Pilot plants and process laboratories run a jacketed reactor together with its condenser, and each of the two needs its own temperature at the same moment. They want one heating and cooling circulator on wheels that pumps thermal oil through two independent loops, in place of two units and two supplies. An operator connects the hoses, sets each loop on its own display and leaves the machine running for days. Technicians service it on site. It stands indoors among people, near glassware and wet benches, so hot oil, live parts and drips must stay inside.

About 200 are built a year. It is a premium product: reliability and service count for more than purchase price, but waste isn't welcome.

| Need | Target or limit |
|---|---|
| Oil temperature, each loop | −25 to +200 °C |
| Heating, each loop | at least 2.2 kW |
| Cooling, each loop | at least 1.7 kW at 20 °C, 0.8 kW at −20 °C |
| Oil delivered, each loop | at least 12 L/min at 0.8 bar |
| Oil outside the machine, each loop | up to 15 L |
| Highest oil-side pressure | 3 bar |
| Space, with all that stands out except cord and plugs | 750 wide, 850 deep, 1950 mm high |
| Dry mass | at most 205 kg |
| Supply | 208 V, 60 Hz, single phase, NEMA 14-60 outlet; at most 48 A continuous |
| Hose connections | G3/4 male (ISO 228), at the rear; a filled hose of 3 kg hangs on each |
| Remote connections, each loop | Ethernet, USB, RS485, one outside Pt100 |
| Guarding | no opening in the skin passes a 12 mm finger |
| Room | 25 °C, up to 60% humidity; no water or oil on the floor |

## Design

**What one outlet can feed**

The supply sets the heater. At 2.5 kW a loop draws 12 A for heat, 7 A for a compressor, 2 A for a pump and 0.5 A for a fan. Two loops make 43 A, and controls bring it to 44 A. A 3 kW heater would draw 14.4 A and push the total to 48.7 A, over the limit. So I stay at 2.5 kW.

I size the oil path for 15 L/min. In 18 x 1.5 tube, with its 15 mm bore, that is 1.4 m/s.

**Two circuits side by side**

One compressor could serve both loops, but then both evaporators hang on one suction pressure, set by the colder loop, and one fault stops reactor and condenser together. I give each loop its own refrigeration circuit.

Stacking the loops would put one 18 kg compressor and a hot pump at half height, and leaks from the upper loop would fall on the lower. Side by side, each loop gets 275 mm of the 550 mm between the posts. Compressors stand on the floor pan, pumps on a shelf, evaporators and heaters above, and vented tanks at the top. The front half holds the condenser below and the electrical box above, behind the door with both screens.

**A pump that sees frost and 200 °C**

A shaft seal would meet hot oil on one side and ice on the other. I drive the impeller through magnets and a 1 mm stainless shell instead. The motor's 0.25 kW at 3400 rpm is 0.7 N m; I estimate that the magnets slip at about 6 N m, still to be tested. The price is that the oil lubricates the silicon carbide bushes, so the pump mustn't run dry.

The 92 mm impeller has a tip speed of 16.4 m/s. Half the density times its square gives about 1.2 bar at 900 kg/m3. At 200 °C the lighter oil leaves 1.0 bar, and the machine's own losses must be worked out against that.

A cast stainless lantern separates motor and pump. Its 4 mm wall over 64 mm conducts about 0.27 W/K, so 200 °C oil sends some 40 W through it to a 50 °C motor; I estimate that the air shut inside carries almost as much again. O-rings and plugs shut out room air, which would frost the cold shell.

**Heat in and heat out**

Three 833 W elements stand in each 76.1 mm heater vessel. Each has about 193 cm2 in the oil, which makes 4.3 W/cm2, and baffles turn the oil across them. That is high for thermal oil: the film temperature has to be worked out, and longer elements and vessels fitted if it passes the oil's limit. The sensor of a separate limiter touches an element's crown, which runs dry first.

Cooling uses a brazed plate evaporator with R404A. With hot oil the gas would leave it far too hot for the compressor, so a thermostatic valve injects liquid at the outlet, and the expansion valve limits the suction pressure.

Both circuits share one condenser casing, 330 x 720 mm of fins, with a divider behind them. Each 1200 m3/h fan draws 2.8 m/s through its half. Rejecting 3.2 kW (2 kW from the oil, 1.2 kW of compressor input) warms that air by about 8 K.

**Oil that grows, and air that must leave**

Eighteen litres of oil (15 outside, about 3 inside) grow by roughly 0.1% per kelvin: 3.2 L from 20 to 200 °C. Filled to 70 mm, the tank has 68 mm left below its overflow, over 236 x 252 mm: 4.0 L. A bare dead leg keeps the tank cool. If a vent valve is left open, a 1.5 mm orifice limits the hot flow into the tank, and a thermostat there stops the heater at 80 °C.

The return riser is 527 mm high and grows 1.6 mm over 180 K, so return and delivery risers have bellows. PEEK insulators hold the hose ports clear of the frame and take the spanner's torque.

I weld the oil pipes rather than screw them: every threaded joint is a leak path under thermal cycling. Heater bundles and pump cartridges still unbolt.

Glass wool under sealed foil covers the cold and hot oil parts, 20 mm thick on pipes and 25 mm on evaporators. Sensor heads, strainer caps and heater drains stay bare. Trays under the evaporators drain into a stainless drip tray that draws out to the rear.

**Keeping oil from 208 V**

The electrical box is folded stainless, and its rim sinks into the door's foam gasket. Its own fan brings filtered room air through a duct from the right side, so it doesn't take the condenser's warm air. Opening the door drops all six contactors. The heater's contactor is wired behind float switch, tank thermostat, flow switch, pump contactor and limiter, so a controller fault can't override them.

**Making 200 a year**

Frame tube and skin are 304 stainless; the floor pan is powder-coated S235, and most inner brackets are galvanised. At this volume, laser cutting and folding spare us dies for the sheet parts; the grilles, vented side panels and rear panel, with their repeated holes, go to the punch. Fins are the exception: 440 per machine make 88,000 a year, which justifies a press tool.

Pump casings, covers, impellers and lanterns are investment castings, 400 of each a year, machined mainly where they seal, centre or run. Containment shells and terminal hoods are spun. Shafts, bosses and ports are turned.

Compressors, fans, motors, evaporators, elements, magnets, valves, sensors, screens, switchgear and castors are bought, because they come rated and tested.

**Order of assembly**

Weld the frame; bolt on pan and castors. Mount compressors and vessels, then the shelf, and braze the lines upward. Fit the evaporators and slide in the finished condenser. Mount the pumps, heaters and tanks, built aside, and weld the oil pipes. Heater bundles, sensors and port insulators follow once all is cold. Leak test, evacuate, charge and lag. The switchgear plate is wired on the bench and goes in with its box; then come the looms, the door, the drip tray and the panels.

**Check against the brief**

*Temperature:* to be tested. The lowest-rated oil seals and valves are rated 225 and 230 °C, and the O-rings reach −40 °C.

*Heating:* met, 2.5 kW a loop against 2.2 kW.

*Cooling and oil delivery:* to be tested.

*Oil outside:* met at 15 L for hot oil, with 4.0 L of room for 3.2 L of growth. The cold end is to be tested: at −25 °C the tank's level falls by about 14 mm, to 56 mm, and near 44 mm the float switch may already trip and stop the heater.

*Pressure:* to be tested. At 3 bar the heater vessel's hoop stress is only 0.3 x 72.1 / (2 x 2) = 5.4 MPa; the joints are what the test must prove. The pump shell's flat 1 mm end is weakest: it bends to about 0.75 x 0.3 x 24.5² / 1² = 135 MPa, near 316's yield at 200 °C, so it needs a thicker or domed end.

*Space:* met, within 750 x 850 x 1950 mm. It is 666 mm wide over sockets and filter, 769 mm deep from the hanging spare key to the brake pedals, and 1753 mm high over the screw heads.

*Mass:* missed. I estimate 236 kg of parts and 6 kg of wiring, 18% over the budget. The two compressors alone weigh 36 kg, so I see no cheap cure for the 37 kg excess: can the buyer accept it, and what the trough will add? With full tanks and hoses about 276 kg rest on the castors, 69 kg each on an even floor. On an uneven one, two diagonally opposite castors can carry almost all of it, up to 138 kg each. Castors rated 120 kg would be 18 kg short, so I fit ones with a 3 mm fork, rated 160 kg, of which two carry 320 kg; the 44 kg to spare must cover the trough and the error of my estimate.

*Supply:* met, 44 A against 48 A.

*Hoses and remote connections:* the connections are met. The ports' hold under 3 kg hoses is to be tested.

*Guarding:* met; the widest slot is 10 mm against 12 mm, and the larger filler holes in the top end in closed wells.

*Dry floor:* missed, because the oil of a leaking tank can reach the floor; what the sweat does is to be tested. At 60% humidity the dew point is 16.7 °C, and I estimate the evaporators' foil at 15.5 °C at worst, so it can sweat into its trays. The bare heads, caps and drains will sweat too, mostly over the drip tray. The drip tray holds about 1.5 L, far less than a 9 L tank, and spills to the rear. The floor pan, which ends just short of the tray's rear wall, must become a tight trough that reaches under it and catches this spill, at least the tank's 9 L; what the hoses can add, its depth and its mass have to be worked out. The overflow ports are open too, and need hoses to a catch vessel, which the model lacks.

*Running for days:* to be tested, hot and cold.

*Cost:* not costed.

Other trade-offs remain. The oil pipe's crest behind each evaporator is purged only by the flow. Lagging must be cut to remove a heater bundle or pump cartridge, until covers that reseal are designed there. The side sockets must be unplugged before their panel comes off. R404A has a high warming potential, and some markets restrict it: I must ask the buyer where the machines will go, and change the refrigerant if it's barred there.

I haven't yet put the trough, the stronger shell end or the overflows' catch vessel into the model that follows. They hold up the release, and so do the buyer's answers on mass and refrigerant.

design.py (build123d, millimetres) builds the pieces and their assembly, and ends with product, the parts list, where each made piece names the folder of its shop programs. Its other words: bodies: what moves as one, the first standing still; joins: how the copies of a body hold; joints: a tree, each at 0 in the pose drawn; stops: copies that meet at the end of a range; couples: gears, screws, belts and cables; cables: drawn only; order: each copy with the way it comes from, and how far; show: about six seconds of the product at work; yearly: how many are made in a year; spec: the ratings, loads, sizes and flows of such a product; drives: what moves each axis; tools: tool points with their payload; harnesses: wires and cables with their ends, holds and runs, cut to length. Part 1 of 9:

FILE: design.py
"""Dual-circuit heating and cooling circulator, -25 to +200 C, 208 V single phase."""

import itertools
import math

from build123d import *


def bolt_circle(d, count, start=0):
    turns = [math.radians(start + 360 * k / count) for k in range(count)]
    return [(d / 2 * math.cos(a), d / 2 * math.sin(a)) for a in turns]


def corners(w, h, about=(0, 0)):
    return [(about[0] + i * w / 2, about[1] + j * h / 2) for j in (-1, 1) for i in (-1, 1)]


# ---- Cabinet
WIDTH, DEPTH, HEIGHT = 650, 700, 1750
FRONT_Y, REAR_Y = -DEPTH / 2, DEPTH / 2
SKIRT_Z = 85  # lower edge of posts and panels
CAP_H = 14
POST, POST_WALL, POST_R = 50, 1.5, 3
BAY_W, BAY_D = WIDTH - 2 * POST, DEPTH - 2 * POST
FRONT_RAIL, FRONT_RAIL_WALL, FRONT_RAIL_Z = 40, 2, 1041  # section, wall and underside of the rail between door and grille
RAIL, RAIL_WALL, RAIL_R = 30, 1.2, 2
SPACER_D, SPACER_BORE = 12, 7  # sleeves that keep the bolts from crushing the rails
SPACER_HOLE, SPACER_L = SPACER_D + 0.2, RAIL - RAIL_WALL
EDGE_Y, SIDE_X = (BAY_D + RAIL) / 2, (BAY_W + RAIL) / 2
CLEAR = {3: 3.4, 4: 4.5, 5: 5.5, 6: 6.6, 8: 9}  # clearance holes, ISO 273 medium
PILOT = 3.2  # for tapping screws 4.2
CLINCH = {4: (5.4, 7.9, 2), 6: (8.7, 11, 4)}  # self-clinching nuts: hole, body and height
LEAD_IN = 0.5  # chamfer of turned pieces
DRILL_POINT = math.tan(math.radians(20)) / 2  # length of a 140 degree point, in diameters
O_GROOVES = {1.5: (2, 1.1), 2: (3, 1.5)}  # width and depth of a face groove, by the O-ring's cord

# Both circuits are alike and stand side by side; u runs along x from a circuit's middle
CIRCUIT_X = (-BAY_W / 4, BAY_W / 4)
LINE_U = 62.5  # return side at -u, supply side at +u; the cross rails are drilled there
RAIL_HOLES_X = [x + u for x in CIRCUIT_X for u in (-LINE_U, LINE_U)]
OUTER_HOLES_X = (RAIL_HOLES_X[0], RAIL_HOLES_X[-1])

# ---- Base
CASTOR_H, WHEEL_D, WHEEL_W, CASTOR_TRAIL, CASTOR_T, FORK_W = 100, 75, 32, 36, 3, 40
AXLE_Z, CROWN_Z, PEDAL_AT, PEDAL_L = WHEEL_D / 2 - CASTOR_H, -13, (-51, -23), 50
CASTOR_PLATE, CASTOR_PLATE_T, CASTOR_HOLES = (100, 85), 3, (80, 60)  # top plate of transport castors, for four M8
RACE_D, RACE_Z, KING_PIN_D, AXLE_D = 64, -8, 12, 10
CASTORS = [(x, y) for y in (-252, 284) for x in (-222, 222)]  # the rear pair's brake pedals stand out behind the cabinet
CASTOR_SWIVEL = (50, -100, -90, -90)
PAN_T, PLINTH_Y, PLINTH_Z = 3, -333, 38
PAN_Z = CASTOR_H + PAN_T
PAN_WINDOW = 320  # lightens the pan between the front castors, where the coil's foot and its two rails close the floor
SIDE_HOLES_Y = (-120, 120)
DRIP_W, DRIP_Y, DRIP_Z, DRIP_H, DRIP_T = 544, (150, 336), 388, 20, 0.8  # drip tray under pumps, heaters, strainers and valves, and over the compressors' start boxes
DRIP_WEIR, DRIP_TOE, RUNNER_L, RUNNER_LEDGE, RUNNER_H, RUNNER_T = 4, 5, 166, 12, 28, 1.5

# ---- Tops of the rails at each level, and where the cross rails lie
BASE_Z, SHELF_Z, MID_Z, TOP_Z = PAN_Z + RAIL, 510, 1096, HEIGHT - CAP_H
COIL_RAILS_Y, SHELF_RAILS_Y, TANK_RAILS_Y = (-EDGE_Y, -195), (-85, 140), (20, EDGE_Y)
HINGE_RAIL_Y, BOX_RAIL_Y, EVAPORATOR_RAIL_Y = -308, -240, 80
CROSS_RAILS = {BASE_Z: (*COIL_RAILS_Y, EDGE_Y), SHELF_Z: SHELF_RAILS_Y, MID_Z: (BOX_RAIL_Y, EVAPORATOR_RAIL_Y), TOP_Z: (HINGE_RAIL_Y, BOX_RAIL_Y, *TANK_RAILS_Y)}
PAN_BOLTS = [(x, y) for x in (-SIDE_X, SIDE_X) for y in SIDE_HOLES_Y] + [(x, EDGE_Y) for x in RAIL_HOLES_X[1:3]]
COIL_BOLTS = [(x, y) for y in COIL_RAILS_Y for x in OUTER_HOLES_X]
SHELF_T, SHELF_LIP, SHELF_Y = 2, 20, (-105, 160)
SHELF_TOP = SHELF_Z + SHELF_T
SHELF_BOLTS = [(LINE_U, SHELF_RAILS_Y[0]), (-LINE_U, SHELF_RAILS_Y[1])]

# ---- Skin
SKIN_T, PANEL_DEEP, GAP = 1.2, 12, 3
PANEL_W, SIDE_W = BAY_W - 2 * GAP, BAY_D - 2 * GAP
GRILLE_H = FRONT_RAIL_Z - GAP - SKIRT_Z
GRILLE_MID = SKIRT_Z + GRILLE_H / 2
MESH, MESH_PITCH, MESH_COUNT, MESH_Z = 9, (12.8, 13), (37, 64), 587
FRONT_MESH, REAR_MESH = [(0, MESH_COUNT[1])], [(0, 20), (32, 32)]  # each field's first row and its rows
SCREW_INSET = 25  # from a post to a panel's screw
GRILLE_SCREWS_Z = (150, 1018)
LOWER_SCREWS_Z, UPPER_SCREWS_Z, REAR_SCREWS_Z = (170, 1000), (1150, 1670), (1200, 1670)
VENT, VENT_PITCH = (70, 6), (85, 16)
SIDE_SEAM_Z = MID_Z - RAIL / 2  # each side's two panels meet on the middle rail
LOWER_H, UPPER_H = SIDE_SEAM_Z - SKIRT_Z, TOP_Z - SIDE_SEAM_Z - 2 * GAP
LOWER_SIDE = (SKIRT_Z + LOWER_H / 2, LOWER_H, LOWER_SCREWS_Z, ((310, (4, 14)), (720, (4, 14))))  # middle, height, screws, fields of vents
UPPER_SIDE = (TOP_Z - GAP - UPPER_H / 2, UPPER_H, UPPER_SCREWS_Z, ((1560, (4, 6)),))
REAR_VENTS_Z, REAR_VENTS, GAUGE_SLOT = 1370, (5, 8), (80, 10)
BOSS_D, BOSS_L = 14, CAP_H - SKIN_T
TAB_L, TAB_W, TAB_T = 38, 30, 3
CAP_SCREWS = [(x, y) for x in (-SIDE_X, SIDE_X) for y in (-220, 220)]
CHANNEL_Y, CHANNEL_H, CHANNEL_T = 305, 122, 2  # recess for the hose ports
PORT_Z, REAR_PANEL_Z = FRONT_RAIL_Z + CHANNEL_H / 2, FRONT_RAIL_Z + CHANNEL_H + GAP
SOCKETS_Y, SOCKETS_W = -250, 60  # covered sockets on the left side
SOCKETS = {"Data sockets": (500, 160, 11), "Probe sockets": (372, 76, 8)}  # height of the middle, length, how far they stand out
SOCKETS_RIM = 8  # from an end to its screw
SOCKETS_WINDOW = SOCKETS_W - 14
SOCKETS_DEEP, SOCKETS_PITCH = 16, 22  # behind the panel, each unit has a column of sockets for each circuit, clear of the side rail
SOCKETS_BEHIND = {"Data sockets": {"Ethernet": ("RJ45", 55), "USB": ("USB-A", 39), "RS485": ("pluggable 3.81 3", 24)}, "Probe sockets": {"probe": ("pluggable 3.81 4", 0)}}
MOUTHS = {"RJ45": (12, 7, 13), "USB-A": (13, 6, 12), **{f"pluggable 3.81 {n}": (3.81 * n + 1.2, 11.5, 6) for n in (2, 3, 4, 6)}}  # IEC 60603-7, USB type A and 3.81 headers: width, height, depth

# ---- Door
DOOR_Z, DOOR_H, DOOR_DEEP, DOOR_T = 1085, 646, 20, 1.5
DOOR_MID = DOOR_Z + DOOR_H / 2
HINGE_X, HINGE_Y, DOOR_SWING = 260, -341, 120
PIVOT_D, PIVOT_L, SLEEVE_D, SLEEVE_L = 8, 8, 12, 8
PIN_D, COLLAR_H = PIVOT_D - 0.1, DOOR_Z - FRONT_RAIL_Z - FRONT_RAIL
LEAF_T, LEAF_STUDS_X = 3, (225, 255)
GUSSET_L, GUSSET_W, GUSSET_T, GUSSET_RELIEF = 21, 17, 8, 2.5
SCREENS_Z, BEZEL, SCREEN_VIEW = (1546, 1346), (226, 165, 6), (154, 89)
SCREEN_CUTOUT, SCREEN_DEEP, CLAMP_X, CLAMP_Z = (215, 152), 30, 75, -14
SCREEN_SOCKETS, SCREEN_SOCKET_PITCH, SCREEN_SOCKET_Z = {"Ethernet": "RJ45", "USB": "USB-A", "RS485": "pluggable 3.81 6", "24 V": "pluggable 3.81 2"}, 28, -20  # in its lower side
SWITCH_X, SWITCH_Z, SWITCH_PLATE, SWITCH_PLATE_T, KNOB_D = 84, 1181, 52, 6, 44
SWITCH_HOLES, SWITCH_POLES, SWITCH_POLE_Z = 36, (28, 64), -45
LOCK_X, LOCK_HEAD_D, LOCK_HEAD_H = -230, 23, 2.5
LOCK_D, LOCK_FLATS, LOCK_L, CAM_L, CAM_T = 19, 16, 20, 40, 2
CAM_AT = -LOCK_L - 0.2
KEY_EYE, KEY_RING_D = 23, 22  # from the door to the key's eye
GASKET_W, GASKET_T = 14, 8

# ---- Electrical box
BOX_X, BOX_W, BOX_DEEP, BOX_RIM_Y = -10, 504, 150, -343
BOX_PLAY = 3  # under the top rails, shimmed at the bolts
BOX_H = TOP_Z - RAIL - MID_Z - BOX_PLAY
GASKET_OUTSIDE, GASKET_INSIDE = ((BOX_W - 2 + s * GASKET_W, BOX_H - 2 + s * GASKET_W, 4 + s) for s in (1, -1))  # width, height, corner radius
BOX_Z, BOX_BACK_Y = MID_Z + BOX_H / 2, BOX_RIM_Y + BOX_DEEP
ENTRY_Y, MAINS_ENTRY_X, DATA_ENTRY_X, BOND_ENTRY_X = -283, 205, -235, -90  # glands in the floor
LARGE_THREAD, LARGE_THREAD_L, LARGE_GLAND_L, SMALL_GLAND_L, GLAND_PLAY = (32, 1.5), 10, 35, 22, 0.3
DATA_BORE, DATA_LOOM_D, INSERT_L = 25, 13.5, 15  # the data leads' plugs pass the gland before its slit insert goes in
CABLES = {  # kind and outer diameter
    "cord": ("3x16 rubber cord", 17.7), "heater": ("3x2.5 red silicone cable", 9.5), "compressor": ("3x1.5 grey oil-resistant cable", 7.1), "motor": ("3x1 grey oil-resistant cable", 6.3),
    "control": ("2x0.5 silicone cable", 5), "current loop": ("2x0.34 screened cable", 5), "Pt100": ("3x0.22 screened PTFE cable", 4.1),
    "RS485": ("2x0.25 screened twisted-pair cable", 4.7), "Ethernet": ("Cat6", 5), "USB": ("USB cable", 4)}
FIELD = {  # what hangs on a circuit's terminals, from the outer end of its row: terminal and cable
    "heater": ("Terminal", "heater"), "compressor": ("Terminal", "compressor"), **dict.fromkeys(("pump", "fan"), ("Terminal", "motor")),
    **dict.fromkeys(("liquid", "bypass", "injection", "high", "discharge", "low", "flow", "tank", "float"), ("Signal terminal", "control")),
    "pressure": ("Terminal", "current loop"), **dict.fromkeys(("limit", "return", "supply", "probe"), ("Sensor terminal", "Pt100"))}
FIELD_D = {name: CABLES[cable][1] for name, (_, cable) in FIELD.items()}
ENTRY_PLATE, ENTRY_CUT, ENTRY_NECK_L, ENTRY_PITCH = (120, 44, 5), (112, 36), 7, (5.5, 11)  # snaps into the cut-out of a 24-pole heavy-duty connector
ENTRY_PLATES_X, ENTRY_PLATE_Y = (-2, 120), -278
ENTRY_HOLES = {name: ((k - (len(FIELD) - 1) / 2) * ENTRY_PITCH[0], ((k + 1) % 3 - 1) * ENTRY_PITCH[1]) for k, name in enumerate(FIELD)}  # each lies under its terminal
CORD_D, CORD_LANE_X, PLUG_AT = CABLES["cord"][1], 18, (-10, 340)
PLUG_D, PLUG_L, CORD_GRIP_D, CORD_GRIP_L, BLADE_PITCH, BLADE_T, BLADE_L = 62, 100, 30, 25, 28.5, 2.5, 29
DOOR_EARTH_AT, BOX_EARTH_AT, FRAME_EARTH_X, SEAT_NUT_H = (150, 1122), (-135, -236), -140, 2.5
EARTH_LUG, HEATER_LUG = (22, 8, 6), (14, 4, 2.4)  # length, barrel and bore, for 16 and 2.5 mm2
PLATE_W, PLATE_H, PLATE_T, PLATE_SCREWS = 470, 570, 2, (440, 540)
PLATE_Y = BOX_BACK_Y - SKIN_T - BOSS_L - PLATE_T
ROW_L, ROW_SCREWS_X = 410, (-195, 0, 195)  # on the plate, from its middle
BOARD_ROW, BREAKER_ROW, CONTACTOR_ROW, TERMINAL_ROW, DUCT_ROWS = 215, 65, -75, -215, (135, -5, -145)
DUCT_W, DUCT_H, DUCT_T, DUCT_PITCH, DUCT_SLOT, SLOT_DEPTHS = 25, 58, 1.5, 12.5, 7, (12, 52)
MAINS_GAP = (159, 191)  # fingers are broken out here, under the main breaker
SIDE_DUCT_X, SIDE_DUCT_L, SIDE_DUCT_SCREWS = 220, 310, (-110, 110)
TERMINAL_RAIL_X, TERMINAL_RAIL_L, TERMINAL_SCREWS_X = 75, 300, (-67, 217)
DIN_W, DIN_H, DIN_T, DIN_HAT, DIN_BACK = 35, 7.5, 1, 27, 2  # EN 60715 rail 35 x 7.5; a device's back stands DIN_BACK off the plate
BARB, BARB_RAMP, LATCH_T, LATCH_L, LATCH_ROOM = 0.8, 1.5, 1.2, 18, 1.8  # a device's foot
ENTRY_DEEP, CASE_PLAY = 8, 0.2
BREAKERS = {"Light breaker": 1, "Pump overload": 2, "Compressor overload": 2, "Load breaker": 2, "Main breaker": 1}  # on one busbar, from left to right
BREAKER_W, BREAKER_H, BREAKER_MOUTH, BREAKER_POLE_X, BREAKER_ENTRY_Z = 36, 85, 8, 9, 25
COMB_H, COMB_T, COMB_PIN_W, COMB_WALL, COMB_RISE, COMB_CRANK = 7, 1.5, 5, 1.5, 3, 1.5
COMB_Z = BREAKER_ENTRY_Z + (COMB_T - BREAKER_MOUTH) / 2  # its pins lie on the backs of the upper entries
CLAMP_SCREW_IN, CLAMP_SCREW_D, CLAMP_SCREW_L = 5, 5, 25
CLAMP_SCREWS = [(s * BREAKER_POLE_X, BREAKER_H / 2 - CLAMP_SCREW_IN, COMB_Z + COMB_T / 2 + CLAMP_SCREW_L) for s in (-1, 1)]
COMB_PITCH, COMB_PINS = BREAKER_W - CASE_PLAY, sum(BREAKERS.values())
CASES = {  # width, height, depths of shoulder and nose, height of the nose; size of a wire entry, and where each lies (x, depth) above and below
    **dict.fromkeys(BREAKERS, (BREAKER_W, BREAKER_H, 44, 68, 45, BREAKER_MOUTH, [(s * BREAKER_POLE_X, BREAKER_ENTRY_Z) for s in (-1, 1)])),
    **dict.fromkeys(("Mains terminal", "Earth terminal"), (12, 48, 32, 42, 33, 7, [(0, 25)])),
    "Contactor": (45, 85, 68, 97, 51, 7, [(-15, 40), (0, 40), (15, 40), (7.5, 20)]),  # three poles, then the coil
    "Control supply": (105, 90, 35, 55, 45, 5, [(x, 25) for x in range(-40, 41, 10)]),  # above: four plus and five minus
    "Limiter": (45, 85, 60, 90, 51, 5, [(x, 25) for x in range(-15, 16, 10)]),
    "Terminal": (6, 70, 46, 52, 24, 4, [(0, 22), (0, 34), (0, 46)]),
    "Signal terminal": (6, 70, 38, 44, 24, 4, [(0, 22), (0, 38)]),
    "Sensor terminal": (6, 70, 46, 52, 12, 4, [(0, z) for z in range(22, 47, 8)]),
    "End stop": (8, 45, 18, 28, 24, 0, [])}
TERMINAL_BARS = {  # level by level
    "Terminal": ["Terminal earth bar", "Terminal bar", "Terminal bar"], "Signal terminal": ["Signal bar"] * 2, "Sensor terminal": ["Screen bar"] + ["Sensor bar"] * 3,
    "Mains terminal": ["Mains bar"], "Earth terminal": ["Earth bar"]}
EARTHED_BARS, BAR_T, BAR_FOOT_Y = ("Terminal earth bar", "Screen bar", "Earth bar"), 1.5, 15
FRONTS = {  # toggles, buttons and windows on a nose: x, y, width, height, and how far each stands out
    **dict.fromkeys(BREAKERS, [(0, 2, 32, 20, -2), (0, 6, 30, 6, 8), (-9, -15, 7, 3, -1), (9, -15, 7, 3, -1)]),
    "Contactor": [(0, 0, 34, 14, -3), (0, 0, 10, 7, 1), (0, -17, 20, 7, -0.5)],
    "Control supply": [*[(x, 0, 2.5, 32, -2) for x in range(-42, 19, 6)], (36, 8, 4, 4, 1), (36, -8, 6, 6, -2)],
    "Limiter": [(0, 11, 34, 14, -1), (-13, -12, 6, 6, 1), (-4, -12, 6, 6, 1), (11, -12, 10, 10, 3)]}
FIELD_ROW = [("Earth terminal", 1)] + [(terminal, 1) for terminal, _ in FIELD.values()]
DIN_ROWS = {  # each row's left end, then its devices and their number
    BREAKER_ROW: (-204, [("Control supply", 1), *BREAKERS.items()]),
    CONTACTOR_ROW: (-190, [("Limiter", 2), ("Contactor", 6)]),
    TERMINAL_ROW: (-73, [("Earth terminal", 1), *FIELD_ROW, ("Earth terminal", 1), *FIELD_ROW[::-1], ("Mains terminal", 2)])}
BOARDS_X, BOARD, BOARD_HOLE_D, STANDOFF_L = (-100, 100), (180, 100, 2), 3.2, 12
BOARD_HOLES = [(x, y) for y in (-45, 45) for x in (-85, 0, 85)]
POLE_PITCH, POLES_Y = 3.5, -44
BOARD_TERMINALS = {  # along a board's lower edge: the first pole's x, and the number of poles
    "return": (-77, 3), "supply": (-64, 3), "probe": (-51, 3), "pressure": (-37, 2), "float": (-27, 2), "screen": (-18, 4), "power": (7, 2),
    "heater": (15.5, 3), "compressor": (27.5, 3), "pump": (39.5, 2), "relay": (48, 2), "liquid": (56.5, 2), "bypass": (65, 2), "injection": (73.5, 2)}
RELAYS_X, SINK_H, SINK_HOLES, RELAY_HOLES, RELAY_POLES, RELAY_ENTRY_Z = (-190, -112), 45, 62, 47.6, (27, 45), 14
BOX_SIDE_X = BOX_X + BOX_W / 2
BOX_FAN_Y, BOX_FAN_Z, BOX_FAN_W, BOX_FAN_DEEP, BOX_FAN_D, BOX_FAN_HUB, BOX_FAN_HOLES = -243, 1595, 92, 25, 86, 48, 82.5  # behind the post, so that it comes out to the side
FAN_TABS_X, FAN_NUT_HOLE = -26, 26  # from the fan's middle
FAN_LEADS_AT = (BOX_FAN_Y + FAN_TABS_X, 1522)
INTAKE_Y, INTAKE_Z, INTAKE_W, INTAKE_T, INTAKE_DEEP, INTAKE_SEAM = -217, 1575, 150, 1, 76.5, 0.3  # the duct that brings room air from the right side to the fan
INTAKE_GASKET, FILTER_CUT, FILTER_W, FILTER_PROUD, FILTER_DEEP = ((155, 155, 3), (135, 135, 3)), 125, 145, 5, 26
AIR_SLOTS, AIR_SLOT_PITCH = 10, 8  # in each side: they guard the fan, and let its air out beside the relays' heat sinks
INTERLOCK_W, INTERLOCK_L, INTERLOCK_Y, INTERLOCK_Z, INTERLOCK_SCREWS = 31, 96, -318, 1680, [(-10, -33), (10, -33)]
INTERLOCK_X = BOX_X - BOX_W / 2 + SKIN_T + INTERLOCK_W / 2
TONGUE_W, TONGUE_T, TONGUE_AT, TONGUE_STUDS = 16, 3, -14, [(0, -14), (0, -28)]
LOOM_CLIP_D, LOOM_CLIP_H, LOOM_CLIP_REACH, STUD_FLANGE = 18, 11.3, 19, 1  # the clips of the cord and of the door's two looms
LOOM_SEAT_Y, LOOM_BRACKET_W, LOOM_BRACKET_T, LOOM_STUDS = -314, 48, 2, [(15, -16), (15, 16)]
BOX_CLIP_AT, DOOR_CLIP_AT = (200, LOOM_SEAT_Y, 1355), (185, SWITCH_Z)  # the mains loom crosses the hinge low, from the bracket down to the door
SIGNAL_CLIP_AT, ROOF_STUD_AT = (200, 1485), (150, -293)  # the screens' loom crosses it high, from the door up to the box's roof
BOX_FLOOR_Z, BOX_ROOF_Z, BOX_LEFT_X = MID_Z + SKIN_T, MID_Z + BOX_H - SKIN_T, BOX_X - BOX_W / 2 + SKIN_T

# ---- Condenser: one casing, the upper half for the left circuit and the lower for the right
FIN_L, CASING_LIP = 330, 20
CASING_T, FOOT_T, CASING_Y, CASING_DEEP, CASING_REAR_LIP, CASING_MARGIN = 1.2, 2, -292, 100, 38, 10
LINE_D, LINE_WALL, LINE_R = 9.52, 0.7, 19  # 3/8 inch copper
SUCTION_D, SUCTION_WALL, SUCTION_R = 15.88, 1, 32  # 5/8 inch copper
SOCKET_L, SUCTION_SOCKET_L, SOCKET_WALL, BRAZE_GAP = 8, 10, 1.2, 0.1
TUBE_PITCH, PACK_TUBES, PACKS, FIN_T, FIN_PITCH, FIN_COUNT = 30, 6, 4, 0.15, 3, 110
FIN_W, FIN_BORE, RETURN_D, RETURN_WALL = 78, 9.5, 8, 0.8
ROW_PITCH = TUBE_PITCH * math.cos(math.radians(30))
PACK_H = PACK_TUBES * TUBE_PITCH
COIL_TUBES, COIL_H = 2 * PACK_TUBES, 2 * PACK_H
CASING_Z, CASING_H = BASE_Z + FOOT_T, PACKS * PACK_H + 2 * CASING_MARGIN
CASING_MID, FINS_Z = CASING_Z + CASING_H / 2, CASING_Z + CASING_MARGIN
COILS_Z = (FINS_Z + COIL_H, FINS_Z)
TUBE_END_X, HAIRPIN_X = FIN_L / 2 + 13, -FIN_L / 2 - 5
CASING_SCREWS = [(s * (FIN_L / 2 + 12), CASING_Y + y) for s in (-1, 1) for y in (2, 39)]
TIE_Y, TIE_Z, TIE_W, TIE_T, TIE_PITCH = -320, CASING_Z + CASING_H + CASING_T, 38, 2, 22  # two straps from the casing's top to the front posts
TIE_SCREWS = corners(2 * CASING_SCREWS[-1][0], TIE_PITCH, (0, TIE_Y))
SHROUD_W, SHROUD_DEEP = 360, 55
SHROUD_Y = CASING_Y + CASING_DEEP / 2 + SHROUD_DEEP
SHROUD_SCREW_X, SHROUD_SCREWS_Z = 194, (-330, -110, 110, 330)
DIVIDER_SCREWS = [(-100, 8), (100, 8)]
FAN_D, FAN_HOLES, FAN_EYE_T, GUARD_H, FAN_PLATE, FAN_PLATE_T, FAN_OPENING = 300, 304, 4, 45, 332, 1, 320
FAN_GLAND_AT = (35, 0, 60)

# ---- Pump, along its axis from the motor's flange
AXIS_H, MOTOR_FEET, MOTOR_FEET_AT, FOOT_H = 63, (100, 80), -80, 8  # IEC 63 feet
MOTOR_SPIGOT, MOTOR_CIRCLE, MOTOR_SHAFT_D, MOTOR_SHAFT_L, MOTOR_KEY_AT = 60, 75, 11, 23, 13  # IEC 63 B14
MOTOR_GLAND_AT = (-40, 80, -89)
PUMP_Y, PUMP_Z = 99, SHELF_TOP + AXIS_H
PUMP_D, PUMP_BOLTS, MOTOR_SCREWS = 135, bolt_circle(120, 6, 45), bolt_circle(MOTOR_CIRCLE, 4, 45)
LANTERN_D, LANTERN_L, LANTERN_BORE, LANTERN_WALL = 94, 80, 86, 8
LANTERN_PLUG, LANTERN_PLUG_L, LANTERN_PORTS = (8, 1), 8, [(0, s, 0) for s in (1, -1)]  # the upper port reaches the cup's set screw; the lower is the drain, and shows a leak
FLANGE_SEAL, LANTERN_SEAL, CAN_SEAL = (84, 1.5), (95, 2), (58, 2)  # bore and cord of the O-rings at the motor, at the cover and under the shell
CUP_D, CUP_BORE, CUP_HUB_D, CUP_AT, CUP_BACK, CUP_FLOOR, CUP_END, OUTER_MAGNET_AT, MAGNET_L = 74, 64, 26, 3, 19, 25, 60, 38, 20
CUP_FLATS, CUP_FLATS_L, HUB_FLATS, FLATS_PLAY = 61, 6, 33, 0.2  # two flats drive each magnet ring, which is bedded in 250 C silicone adhesive
CUP_KEYWAY, HUB_KEYWAY = (4, 7.3), (3, 6.4)  # DIN 6885: width, and floor from the axis
COVER_AT, BLEED_D, BLEEDS = LANTERN_L - 2, 3, bolt_circle(42, 2, 90)
CAN_D, CAN_T, CAN_AT, CAN_FLANGE_D, CAN_RING_T, SPUN_R = 51, 1, 27, 80, 4, 2
CAN_SEAT, CAN_SCREWS, CAN_SCREW_DEEP = COVER_AT, bolt_circle(70, 6), 10
CAN_RING_AT = CAN_SEAT - CAN_T - CAN_RING_T
BEARINGS_AT, BUSH_D, BUSH_COLLAR, END_PLAY, THRUST_D, THRUST_T = (63, 92), 18, 2, 0.2, 24, 1
BUSH_L, BUSH_SEAT_D, BUSH_BOSS_D, TOLERANCE_RING_L = 10, 20, 30, 8
JOURNAL_D, SEAT_D, SHAFT_THREAD, STUD_L, SHAFT_RELIEF, RELIEF_L = 11.95, 10, (8, 1), 5, 6.6, 2
SHAFT_BORES, BORE_STEP_AT = (4.5, 4), 74.5  # drilled from the rotor's end, and from the impeller's
JOURNAL = (BEARINGS_AT[0] - BUSH_COLLAR - END_PLAY, BEARINGS_AT[1] + BUSH_COLLAR + END_PLAY)
HUB_L, HUB_D, HUB_COLLAR, ROTOR_BORE, ROTOR_FLOOR, ROTOR_HOLE = 24, 36, 2, 45, 1.5, 20
HUB_AT, IMPELLER_AT = JOURNAL[0] - THRUST_T - HUB_L, JOURNAL[1] + THRUST_T
IMPELLER_D, IMPELLER_T, IMPELLER_HUB_D, IMPELLER_HUB_L, VANE_H, VANES = 92, 3, 17, 13, 4, 6
EYE_D, NECK_D, NECK_L, COVER_DISC_T = 28, 32, 10.5, 2
NECK_PLAY, NECK_STOCK, NECK_ROOT = 0.2, 0.5, 4.5  # a side; above its root the neck is cut to size after welding
VANE_ARC, TENON_D, TENON_HOLE = ((17, 0), (25, 17), (20, 39)), 2.5, 2.8
TENONS = bolt_circle(2 * math.hypot(*VANE_ARC[1]), VANES, math.degrees(math.atan2(*VANE_ARC[1][::-1])))
NUTS_AT = (HUB_AT, IMPELLER_AT + IMPELLER_HUB_L)
SHAFT_KEY, KEY_FLOOR, SHAFT_KEYS_AT = (3, 8), 3.2, (HUB_AT + HUB_L / 2, IMPELLER_AT + 5)
VOLUTE_AT, VOLUTE_D, REGISTER_L, VOLUTE_GASKET_T, WEAR_RING_AT, WEAR_RING_D, WEAR_RING_L = 90, 104, 3, 1, 108, 38, 6
OUTLET_X, OUTLET_AT, OUTLET_H, OUTLET_BORE, NOSE_D, CAST_R = -41.5, 101, 85, 13, 30, 1.5
CASING_FLANGE_AT = OUTLET_AT + CAST_R

# ---- Oil loop
PIPE_D, PIPE_WALL, PIPE_R, FITTING, STUB_L = 18, 1.5, 36, 25, 40  # FITTING: from a tee's middle to its ends
PIPE_BORE, PIPE_HOLE = PIPE_D - 2 * PIPE_WALL, PIPE_D + 0.2
STACK_Y = 255  # return and supply stacks
INLET_AT = STACK_Y - FITTING - PUMP_Y
STRAINER_L, VALVE_L = 80, 70
LAGGING_T, EVAPORATOR_LAGGING_T, LANTERN_LAGGING_T, FOAM_T = 20, 25, 10, 12  # glass wool under sealed foil; foam from the suction riser on, where the gas is never hot
LAGGED_D, WRAP_D = PIPE_D + 2 * LAGGING_T, 76  # over pipes, and over their fittings
WRAP_END, DEAD_LEG_WRAP, LANTERN_BARE, OUTLET_WRAP, INLET_WRAP, STUB_WRAP = 18, 120, 24, 90, 85, 75  # where one lagging butts on the next, or ends on metal that is near the room's temperature
STRAINER_OUTLINE = [(PIPE_D / 2, 10), (15, 16), (15, STRAINER_L - 16), (PIPE_D / 2, STRAINER_L - 10)]
STRAINER_LEG, STRAINER_LEG_D, STRAINER_LEG_L, STRAINER_CAP_D, STRAINER_ROOT = (0, 1, -1), 24, 48, 29, (0, 0, 52)
VALVE_OUTLINE = [(PIPE_D / 2, -VALVE_L / 2), (PIPE_D / 2, -24), (18, -18), (18, 18), (PIPE_D / 2, 24), (PIPE_D / 2, VALVE_L / 2)]
FITTING_OUTLINE = [(PIPE_D / 2, -22), (15.5, -12), (15.5, 12), (PIPE_D / 2, 22)]  # what the lagging follows over a tee or cross
STRAINER_Z = PUMP_Z + FITTING + STUB_L
BELLOWS_L, BELLOWS_D, BELLOWS_END, BELLOWS_PITCH = 80, 26, 12, 4
BELLOWS_OUTLINE = [(PIPE_D / 2, BELLOWS_END - 4), (BELLOWS_D / 2, BELLOWS_END), (BELLOWS_D / 2, BELLOWS_L - BELLOWS_END), (PIPE_D / 2, BELLOWS_L - BELLOWS_END + 4)]
DELIVERY_Y, FLOW_Z, FLOW_L, FLOW_NECK_D, FLOW_REACH = PUMP_Y + OUTLET_AT, PUMP_Z + OUTLET_H, 90, 12, 65  # the flow switch stands on the pump's outlet
FLOW_OUTLINE = [(PIPE_D / 2, 14), (15, 20), (15, FLOW_L - 20), (PIPE_D / 2, FLOW_L - 14)]
DRAIN_VALVE_Z, DRAIN_Z = PUMP_Z - FITTING - VALVE_L / 2, PUMP_Z - 2 * FITTING - VALVE_L
DRAIN_L, DRAIN_D, DRAIN_HEAD_L, DRAIN_THREAD_L, DRAIN_CORE, DRAIN_CORE_L, DRAIN_HOLE, SEAL_T = REAR_Y - STACK_Y - FITTING, 28, 28, 18, 19.1, 24, 32, 1.5
STEM_D, STEM_FLATS, STEM_L, LEVER_D, LEVER_T = 10, 7, REAR_Y + 2 - STACK_Y, 56, 3  # the valves' long stems keep the levers cool, outside the rear panels
VALVE_NECK_D, GLAND_L = 16, 12
STEM_HOLE = LEVER_D + 4  # the panels lift off over the levers
G14, G12, G34, G1 = (13.16, 1.337), (20.96, 1.814), (26.44, 1.814), (33.25, 2.309)  # ISO 228 pipe threads
POCKET_D, POCKET_L, TRANSMITTER_L, PROBE_HEAD_L = 22, 20, 52, 45
POCKET_SEAT = POCKET_L + SEAL_T
PORT_BODY_D, PORT_RELIEF, PORT_RELIEF_L, PORT_THREAD_L = 32, 23.6, 4, 14  # G3/4 male; the body's end is the seat of a sealing ring
PORT_FLATS, PORT_COLLAR_D, PORT_COLLAR_T = 36, 45, 2.5
CIRCLIP_T, CIRCLIP_GROOVE, CIRCLIP_SLOT = 1.5, 30.3, 1.6  # DIN 471, shaft 32
INSULATOR_D, INSULATOR_T, INSULATOR_FLOOR, INSULATOR_POCKET, INSULATOR_HOLE, INSULATOR_SCREWS = 70, 14, 7, (58, PORT_FLATS + 0.3), 44, bolt_circle(58, 2, 90)
PORT_HEXAGON_L, CIRCLIP_AT = INSULATOR_T - INSULATOR_FLOOR, INSULATOR_T + PORT_COLLAR_T
CHANNEL_FACE = CHANNEL_Y + CHANNEL_T
PORT_TAIL, PORT_L, OVERFLOW_L = STACK_Y + FITTING - CHANNEL_FACE, 63, 32  # from the channel's face; a hose port's thread stands behind the cabinet, where a spanner swings freely
BREAK_D, BREAK_L, LONG_BREAK_L = 18, 10, 30  # insulating spacers that carry heaters and evaporators
PORTS_U = (-LINE_U, LINE_U, 0)  # return, supply and the tank's overflow
EVAPORATOR, EVAPORATOR_Y, EVAPORATOR_Z, EVAPORATOR_STUB = (76, 310, 78), -2, 1300, 20
PLATE_GAPS, PLATE_GAP, PLATE_PITCH, PORT_LAND_D = 29, 2, 2.4, 26  # the evaporator's 30 plates
EVAPORATOR_U, EVAPORATOR_PORTS, EVAPORATOR_STUDS, EVAPORATOR_STUD_L = LINE_U + OUTLET_X, 278, 140, 45
BRACKET_Y, BRACKET_W, BRACKET_T = EVAPORATOR_Y - LONG_BREAK_L, 124, 3
GUTTER_W, GUTTER_Y, GUTTER_Z, GUTTER_H = 130, (BRACKET_Y, 112), MID_Z + BRACKET_T + 4, 14  # the tray under an evaporator lies on the heads of the bracket's bolts
GUTTER_SCREWS, GUTTER_OUTLET, DOWNPIPE_U, DOWNPIPE_CLIP_Z = [(-45, 18), (45, 18)], (55, 102), 105, SHELF_Z - 10
LOW_PORT_Z, HIGH_PORT_Z = EVAPORATOR_Z - EVAPORATOR_PORTS / 2, EVAPORATOR_Z + EVAPORATOR_PORTS / 2
OIL_PORT_Y, GAS_PORT_Y = EVAPORATOR_Y + EVAPORATOR[2] + EVAPORATOR_STUB, EVAPORATOR_Y - EVAPORATOR_STUB
HEATER_D, HEATER_WALL, HEATER_L, HEATER_CAP_T, HEATER_INLET_Z = 76.1, 2, 400, 4, 680
HEATER_Z = FRONT_RAIL_Z - BREAK_L - HEATER_CAP_T - HEATER_L
HEATER_INLET_Y, HEATER_EAR_Y, HEATER_EAR_U = STACK_Y - 76, 324, 18
HEATER_BOSS_AT, HEATER_DRAIN_Z, HEATER_BOSS_HOLE = 36, 650, POCKET_D + 0.2
FLANGE_D, FLANGE_BORE, FLANGE_T, FLANGE_GASKET_T = 125, HEATER_D + 0.3, 10, 1.5
FLANGE_BOLTS, FLANGE_GASKET = bolt_circle(108, 6, 30), (101, 91)
FLANGE_Z = HEATER_Z - 4
BUNDLE_Z = FLANGE_Z - FLANGE_GASKET_T - FLANGE_T
ELEMENT_D, ELEMENT_L, ELEMENT_PITCH, ELEMENT_STUD_L = 8, 385, 22, 28.6
ELEMENT_HOLE, ELEMENT_LEGS = ELEMENT_D + 0.1, bolt_circle(2 * ELEMENT_PITCH, 6)
ELEMENT_LUGS_AT = (-15.5, -23)  # the seats of two ring terminals between the nuts of each stud
ELEMENT_Z, ELEMENT_OFFSET = BUNDLE_Z - 8, ELEMENT_PITCH * math.cos(math.radians(30))
LIMIT_Z = ELEMENT_Z + ELEMENT_L + ELEMENT_PITCH / 2  # the limit sensor's tip touches an element's crown, which runs dry first
LIMIT_L = HEATER_BOSS_AT + POCKET_SEAT - ELEMENT_OFFSET - ELEMENT_D / 2
BAFFLE_D, BAFFLE_T, BAFFLE_CUT, BAFFLE_Z, BAFFLE_PITCH, BAFFLES = 71, 1.5, 12, 705, 55, 6
TIE_ROD_D, TIE_ROD_L, TIE_RODS = 4, 365, bolt_circle(62, 2)
HOOD_D, HOOD_H, HOOD_T, HOOD_RIM_D, HOOD_HOLE, HOOD_SCREWS, HOOD_SCREW_DEEP = 70, 60, 1, 95, 16.3, bolt_circle(84, 4, 45), 7.5
HOOD_GASKET_BORE, HOOD_GASKET_T, HOOD_GAP, HEATER_LEAD_D = HOOD_D + 2, 2.5, 2, FIELD_D["heater"]
HOOD_Z = BUNDLE_Z - HOOD_GAP
TANK_W, TANK_Y, TANK_H, TANK_T, LID_T = 236, (40, 295), 150, 1.5, 2
LID_Z = TOP_Z - RAIL - LID_T
TANK_Z = LID_Z - TANK_H
TANK_STUB_Z = TANK_Z + TANK_T - STUB_L
VENT_VALVE_Z, TRANSMITTER_Z = TANK_STUB_Z - VALVE_L / 2, TANK_STUB_Z - VALVE_L - FITTING  # the transmitter stands in the still, cool oil under the vent valve
STANDPIPE_L = LID_Z - 12 - TANK_STUB_Z
NOZZLE_L, NOZZLE_DEEP, ORIFICE_D, ORIFICE_AT = 52, 47, 1.5, 45  # the vent's orifice passes 1.1 L/min at 1 bar
TANK_SWITCH_AT = (-LINE_U, TANK_Y[0], 25)  # of the tank's thermostat, under the lowest level
FILLER_AT, FLOAT_AT, TANK_NECK_H, TANK_NECK_SPIGOT, GAUGE_PITCH = (-LINE_U, 220), (LINE_U, 120), 22, 39, 100
WELL_D, WELL_WALL, WELL_H = 104, 2, 42  # round each filler: room for the fingers, and it catches spills

# ---- Refrigeration circuit
COMPRESSOR_AT, COMPRESSOR_FEET, MOUNT_H, COMPRESSOR_FOOT_T = (-45, 95), (136, 200), 20, 3
COMPRESSOR_GLAND_AT = (20, 143, 50)  # under the start box
SUCTION_STUB, DISCHARGE_STUB, MOUTH_Z = (-25, -50), (-88, -35), 340  # all sockets on the base open upward at MOUTH_Z
LANE_U, SUCTION_Y, HOT_GAS_Y, LIQUID_Y, VESSEL_PORTS = 92, -45, 30, 95, 40  # the three risers
TEE_RUN, SUCTION_TEE_RUN = 10, 15  # from a tee's middle to the floor of its sockets
NIPPLE_L, LONG_NIPPLE_L, SUCTION_NIPPLE_L = 40, 100, 50
DRIER_RUN, GLASS_RUN, SOLENOID_RUN = 94, 54, 60  # from floor to floor of their sockets
COIL_PLUG, COIL_PLUG_AT, COIL_GLAND_Z, COIL_BLADE_L = (28, 28, 26), (32, 0, SOLENOID_RUN / 2 + 24), 13, 8  # EN 175301-803 form A
COIL_BLADES = [(-9, 0, 0.8, 6), (9, 0, 0.8, 6), (0, -10, 6, 0.8)]  # x, y, and their sizes along both
FLAT_TAB, TAB_PITCH = (4.8, 0.8, 6), 9  # IEC 61210, on the discharge thermostat
VALVE_INLET, VALVE_OUTLET, VALVE_HEAD, VALVE_WRAP = 27, 17, 22, 32  # from the expansion valve's middle to the floors of its sockets, to its head, and to the end of its lagging
LOOP_Z, INJECTION_U, REGULATOR_RUN, VESSEL_D, VESSEL_H = 400, 140, 25, 76, 216
INJECTION_NIPPLE_L, THERMOSTAT_Z, THERMOSTAT_L, THERMOSTAT_REACH = 70, 455, 22, 20
FLOOR_Z, SUCTION_FLOOR_Z = MOUTH_Z - SOCKET_L, MOUTH_Z - SUCTION_SOCKET_L
RECEIVER_TEE_Z = FLOOR_Z + LONG_NIPPLE_L + TEE_RUN
DRIER_Z = FLOOR_Z + NIPPLE_L
GLASS_Z = DRIER_Z + DRIER_RUN + LONG_NIPPLE_L
INJECTION_Z = GLASS_Z + GLASS_RUN + NIPPLE_L + TEE_RUN
LIQUID_VALVE_Z = INJECTION_Z + TEE_RUN + LONG_NIPPLE_L
SUCTION_TEES_Z = [730 + k * (2 * SUCTION_TEE_RUN + SUCTION_NIPPLE_L) for k in range(2)]  # pressure switch, service valve
HOT_GAS_RISER_L, SUCTION_RISER_L = 265, SUCTION_TEES_Z[0] - SUCTION_TEE_RUN - SUCTION_FLOOR_Z
CONDENSER_TEE_Z = COILS_Z[0] + COIL_H - TUBE_PITCH / 4
PRESSURE_TEE_Z = CONDENSER_TEE_Z - HOT_GAS_RISER_L - 2 * TEE_RUN
BYPASS_VALVE_Z = CONDENSER_TEE_Z + TEE_RUN + HOT_GAS_RISER_L
BYPASS_Z = BYPASS_VALVE_Z + SOLENOID_RUN + NIPPLE_L + REGULATOR_RUN
FEED_TEE_Y = GAS_PORT_Y + SOCKET_L - NIPPLE_L - TEE_RUN
EXPANSION_Y = FEED_TEE_Y - TEE_RUN - NIPPLE_L - VALVE_OUTLET
MIXER_Y = GAS_PORT_Y + SUCTION_SOCKET_L - SUCTION_NIPPLE_L - SUCTION_TEE_RUN  # the tee at the evaporator's outlet, where liquid is injected
INJECTOR_U = EVAPORATOR_U + TEE_RUN + INJECTION_NIPPLE_L + VALVE_OUTLET
COUPLING_RUN = 2
BULB_D, BULB_L, BULBS_Z, STRAP_W = 12, 60, (1050, 955), 10  # of the expansion valve and the injection valve, both in the mixed gas
BULB_U, CAPILLARY_D, CAPILLARY_DROP, CAPILLARIES_Y = LANE_U + (SUCTION_D + BULB_D) / 2, 2, 25, (EXPANSION_Y, -10)

# ---- What carries the cables and lines
CLIP_W, CLIP_H, CLIP_T, CLIP_REACH = 12, 7, 1.6, 13  # a P-clip holds its line CLIP_H above the seat and CLIP_REACH from the screw
GLAND_GRIP, CHAMBER_D, CHAMBER_L = 17, 16, 30  # from the wall of a motor's terminal box out to its gland's seal, and in to its terminals
LACING_D, LACING_WALL, LACING_R, TUBE_CLIP_H = 8, 1, 30, 4.8  # aluminium tubes, to which the signal looms are tied
HANGER_W, HANGER_L, HANGER_T = 16, 80, 2  # its length: from the rail down to the clip's screw
CORD_CLIP_TILT = 30  # follows the bend up into the gland
LACING_U, LACING_Y, LACING_Z = 10, -14, MID_Z - RAIL - HANGER_L - CLIP_REACH
MAST_U, MAST_Y, MAST_Z = 130, EVAPORATOR_RAIL_Y + RAIL / 2 + STUD_FLANGE + TUBE_CLIP_H, (1015, TOP_Z - RAIL - STUD_FLANGE - TUBE_CLIP_H)
LACING_TUBE = [(LACING_U, BOX_RAIL_Y - 12, LACING_Z), (LACING_U, LACING_Y, LACING_Z), (LACING_U, LACING_Y, SHELF_Z - 10)]

LACING_MAST = [*[(MAST_U, MAST_Y, z) for z in MAST_Z], (MAST_U, TANK_RAILS_Y[0] - 12, MAST_Z[1])]
LACING_POST_AT, LACING_POST_L, POST_TAP_L = (55, 170), 210, 12  # keeps the compressor's cable off its shell
GROMMET_HOLE, GROMMET_L, SHELF_GROMMETS = 12, 6, [(LACING_U, LACING_Y), (52, -12)]  # for the lacing tube, and for the discharge thermostat's lead
MOUNT_W, STUD_MOUNT_H, TIE_STUD_L, SADDLE, SADDLE_FLOOR, TIE_SLOT = 12, 12.5, 8, (11, 16, 7), 1.5, 5.2  # mounts for cable ties 4.8
SCREEN_TIE_X, SCREEN_TIE_DROP, SCREEN_RISER_X = 100, 103, 140
ROOF_TIES_X, WALL_TIES_Z, POST_TIE_X, POST_TIES_Z = (30, -160), (1600, 1430, 1260), -288, (940, 800, 660)  # of the data leads
PROBE_TIES_X = (-55, -172)
PLATE_TIES = [(SIDE_DUCT_X + 3, -115), (SIDE_DUCT_X + 3, 70), (0, 240)]  # of the wires to the door, to the fan and to the screens
SHROUD_TIE_Y, SHROUD_TIES_Z = -213, ((850, 735, 590), (850, 735, 590, 480, 375))  # each power loom runs down its own side
SHELF_TIES_Y, RAIL_TIES_U, TANK_TIES_U, TANK_TIE_Z = (-60, 20), (-35, 35), (95, -10), TANK_Z + 25
DROP_U, DROP_Y, DROP_THREAD, DROP_THREAD_L = 12, 104, (16, 1.5), 8  # where the compressor's cable goes down through the shelf
DROPS = [(x + DROP_U, DROP_Y) for x in CIRCUIT_X]
LEAD_CLIP_AT = (35, 114)  # of the heater's cable, on the shelf
STAY_SCREWS, STAY_CLIP_Z = [(LANE_U - 37, y) for y in (48, 88)], 22
LINE_HANGER_L = SHELF_Z - RAIL - RECEIVER_TEE_Z

UP, DOWN, LEFT, RIGHT, FRONT, REAR = (0, 0, 1), (0, 0, -1), (-1, 0, 0), (1, 0, 0), (0, -1, 0), (0, 1, 0)
LOW, HIGH = (Align.CENTER, Align.CENTER, Align.MIN), (Align.CENTER, Align.CENTER, Align.MAX)


def coil_tube(row, k):
    """A condenser tube: behind the casing's middle, and above the fins' lower edge. Row 0 is the front one."""
    return (row - 1) * ROW_PITCH, (k + (0.25 if row == 1 else 0.75)) * TUBE_PITCH


FIN_HOLES = [coil_tube(row, k) for row in range(3) for k in range(PACK_TUBES)]

# The gas runs down the rear row, up the middle one and down the front one, against the air.
SERPENTINE = [coil_tube(row, k) for row in (2, 1, 0) for k in range(COIL_TUBES)[:: 1 if row == 1 else -1]]
COIL_INLETS, COIL_OUTLETS = ([(TUBE_END_X + COUPLING_RUN, CASING_Y + y, z0 + z) for z0 in COILS_Z] for y, z in (SERPENTINE[0], SERPENTINE[-1]))
LANES_X, RECEIVER_INLET_Y = [x + LANE_U for x in CIRCUIT_X], LIQUID_Y + VESSEL_PORTS
INJECTION_VALVE_Y = (LIQUID_Y + SUCTION_Y + SOLENOID_RUN) / 2
CROSSOVER_X, INNER_RUN_X, OUTER_RUN_X, WALL_RUN_X = 15, 228, 250, 283  # where the lines to the condenser run

# Centre lines of the bent tubes, corner by corner
COPPER, SUCTION, STEEL = (LINE_D, LINE_WALL, LINE_R), (SUCTION_D, SUCTION_WALL, SUCTION_R), (PIPE_D, PIPE_WALL, PIPE_R)
LOOP_LEGS, DISCHARGE_LEGS, LOOP_FOOT_Z = ((17, -52), (-112, -88)), ((122, 50), (58, 50)), 170  # both lines hang in a U, so that the compressor can rock on its mounts
DISCHARGE_Z, DISCHARGE_JOG = 390, (385, 440)
DISCHARGE_LINE = [(*DISCHARGE_STUB, FLOOR_Z), (*DISCHARGE_STUB, DISCHARGE_Z), (*DISCHARGE_LEGS[0], DISCHARGE_Z), *[(*leg, LOOP_FOOT_Z) for leg in DISCHARGE_LEGS],
                  (*DISCHARGE_LEGS[1], DISCHARGE_JOG[0]), (LANE_U, HOT_GAS_Y, DISCHARGE_JOG[1]), (LANE_U, HOT_GAS_Y, PRESSURE_TEE_Z - TEE_RUN)]
SUCTION_LOOP = [(LANE_U, SUCTION_Y + VESSEL_PORTS, SUCTION_FLOOR_Z), (LANE_U, SUCTION_Y + VESSEL_PORTS, LOOP_Z), (*LOOP_LEGS[0], LOOP_Z), *[(*leg, LOOP_FOOT_Z) for leg in LOOP_LEGS],
                (*LOOP_LEGS[1], LOOP_Z), (*SUCTION_STUB, LOOP_Z), (*SUCTION_STUB, SUCTION_FLOOR_Z)]
SUCTION_LINE = [(LANE_U, SUCTION_Y, SUCTION_TEES_Z[-1] + SUCTION_TEE_RUN), (LANE_U, SUCTION_Y, 1145), (EVAPORATOR_U, -170, HIGH_PORT_Z), (EVAPORATOR_U, MIXER_Y - SUCTION_TEE_RUN, HIGH_PORT_Z)]
LIQUID_LINE = [(LANE_U, LIQUID_Y, LIQUID_VALVE_Z + SOLENOID_RUN), (LANE_U, LIQUID_Y, 900), (EVAPORATOR_U, EXPANSION_Y, 1040), (EVAPORATOR_U, EXPANSION_Y, LOW_PORT_Z - VALVE_INLET)]
BYPASS_CORNER = (78, -42, BYPASS_Z)
BYPASS_WAY = (Vector(BYPASS_CORNER) - Vector(LANE_U, HOT_GAS_Y, BYPASS_Z)).normalized()
BYPASS_LINE = [tuple(Vector(LANE_U, HOT_GAS_Y, BYPASS_Z) + BYPASS_WAY * REGULATOR_RUN), BYPASS_CORNER, (EVAPORATOR_U, FEED_TEE_Y, BYPASS_Z), (EVAPORATOR_U, FEED_TEE_Y, LOW_PORT_Z + TEE_RUN)]
INJECTION_BEND = [(LANE_U + TEE_RUN, LIQUID_Y, INJECTION_Z), (INJECTION_U, LIQUID_Y, INJECTION_Z), (INJECTION_U, INJECTION_VALVE_Y, INJECTION_Z)]
INJECTION_LINE = [(INJECTION_U, INJECTION_VALVE_Y - SOLENOID_RUN, INJECTION_Z), (INJECTION_U, -40, INJECTION_Z), (INJECTOR_U, MIXER_Y, 720), (INJECTOR_U, MIXER_Y, HIGH_PORT_Z - VALVE_INLET)]
HOT_GAS_LEFT = [(LANES_X[0] + TEE_RUN, HOT_GAS_Y, CONDENSER_TEE_Z), (CROSSOVER_X, HOT_GAS_Y, CONDENSER_TEE_Z), (INNER_RUN_X, -150, CONDENSER_TEE_Z), (INNER_RUN_X, *COIL_INLETS[0][1:]), COIL_INLETS[0]]
HOT_GAS_RIGHT = [(LANES_X[1] + TEE_RUN, HOT_GAS_Y, CONDENSER_TEE_Z), (WALL_RUN_X, HOT_GAS_Y, CONDENSER_TEE_Z), (OUTER_RUN_X, *COIL_INLETS[1][1:]), COIL_INLETS[1]]
CONDENSATE_LEFT = [(LANES_X[0] + TEE_RUN, RECEIVER_INLET_Y, RECEIVER_TEE_Z), (CROSSOVER_X, RECEIVER_INLET_Y, RECEIVER_TEE_Z), (INNER_RUN_X, -150, RECEIVER_TEE_Z),
                   (INNER_RUN_X, COIL_OUTLETS[0][1], RECEIVER_TEE_Z), (INNER_RUN_X, *COIL_OUTLETS[0][1:]), COIL_OUTLETS[0]]
CONDENSATE_RIGHT = [(LANES_X[1] + TEE_RUN, RECEIVER_INLET_Y, RECEIVER_TEE_Z), (WALL_RUN_X, RECEIVER_INLET_Y, RECEIVER_TEE_Z), (WALL_RUN_X, -90, RECEIVER_TEE_Z),
                    (OUTER_RUN_X, *COIL_OUTLETS[1][1:]), COIL_OUTLETS[1]]
# The oil rises through the evaporator, so that it drives the air ahead of it and drains back to the pump
DELIVERY_PIPE = [(-EVAPORATOR_U, DELIVERY_Y, FLOW_Z + FLOW_L + BELLOWS_L), (-EVAPORATOR_U, DELIVERY_Y, LOW_PORT_Z), (-EVAPORATOR_U, OIL_PORT_Y, LOW_PORT_Z)]
TRANSFER_PIPE = [(-EVAPORATOR_U, OIL_PORT_Y, HIGH_PORT_Z), (-EVAPORATOR_U, DELIVERY_Y, HIGH_PORT_Z), *[(20, 157, z) for z in (1210, 970)],
                 (LINE_U, 111, HEATER_INLET_Z), (LINE_U, HEATER_INLET_Y, HEATER_INLET_Z)]
SUPPLY_PIPE = [(LINE_U, STACK_Y, HEATER_Z + HEATER_L), (LINE_U, STACK_Y, PORT_Z - FITTING)]
RETURN_PIPE = [(-LINE_U, STACK_Y, STRAINER_Z + STRAINER_L + BELLOWS_L), (-LINE_U, STACK_Y, PORT_Z - FITTING)]
EXPANSION_PIPE = [(-LINE_U, STACK_Y, PORT_Z + FITTING), (-LINE_U, STACK_Y, TANK_STUB_Z)]
VENT_PIPE = [(LINE_U, STACK_Y, PORT_Z + FITTING), (LINE_U, STACK_Y, TRANSMITTER_Z - FITTING)]
DOWNPIPE = [(*GUTTER_OUTLET, GUTTER_Z + DRIP_T), (*GUTTER_OUTLET, 1068), *[(DOWNPIPE_U, SHELF_Y[1] + CLIP_H, z) for z in (1045, DRIP_Z + DRIP_H + 10)]]


# ======== Features that several pieces share


def facing(at, way, x=None):
    """A place whose z points along way; y is up unless x is given."""
    return Plane(at, x_dir=x or (RIGHT if way in (UP, DOWN) else Vector(UP).cross(Vector(way))), z_dir=way).location


def turn(*points, mode=Mode.ADD):
    """Revolves the outline (radius, z) about z."""
    revolve(Face(Wire.make_polygon([(r, 0, z) for r, z in points])), Axis.Z, mode=mode)
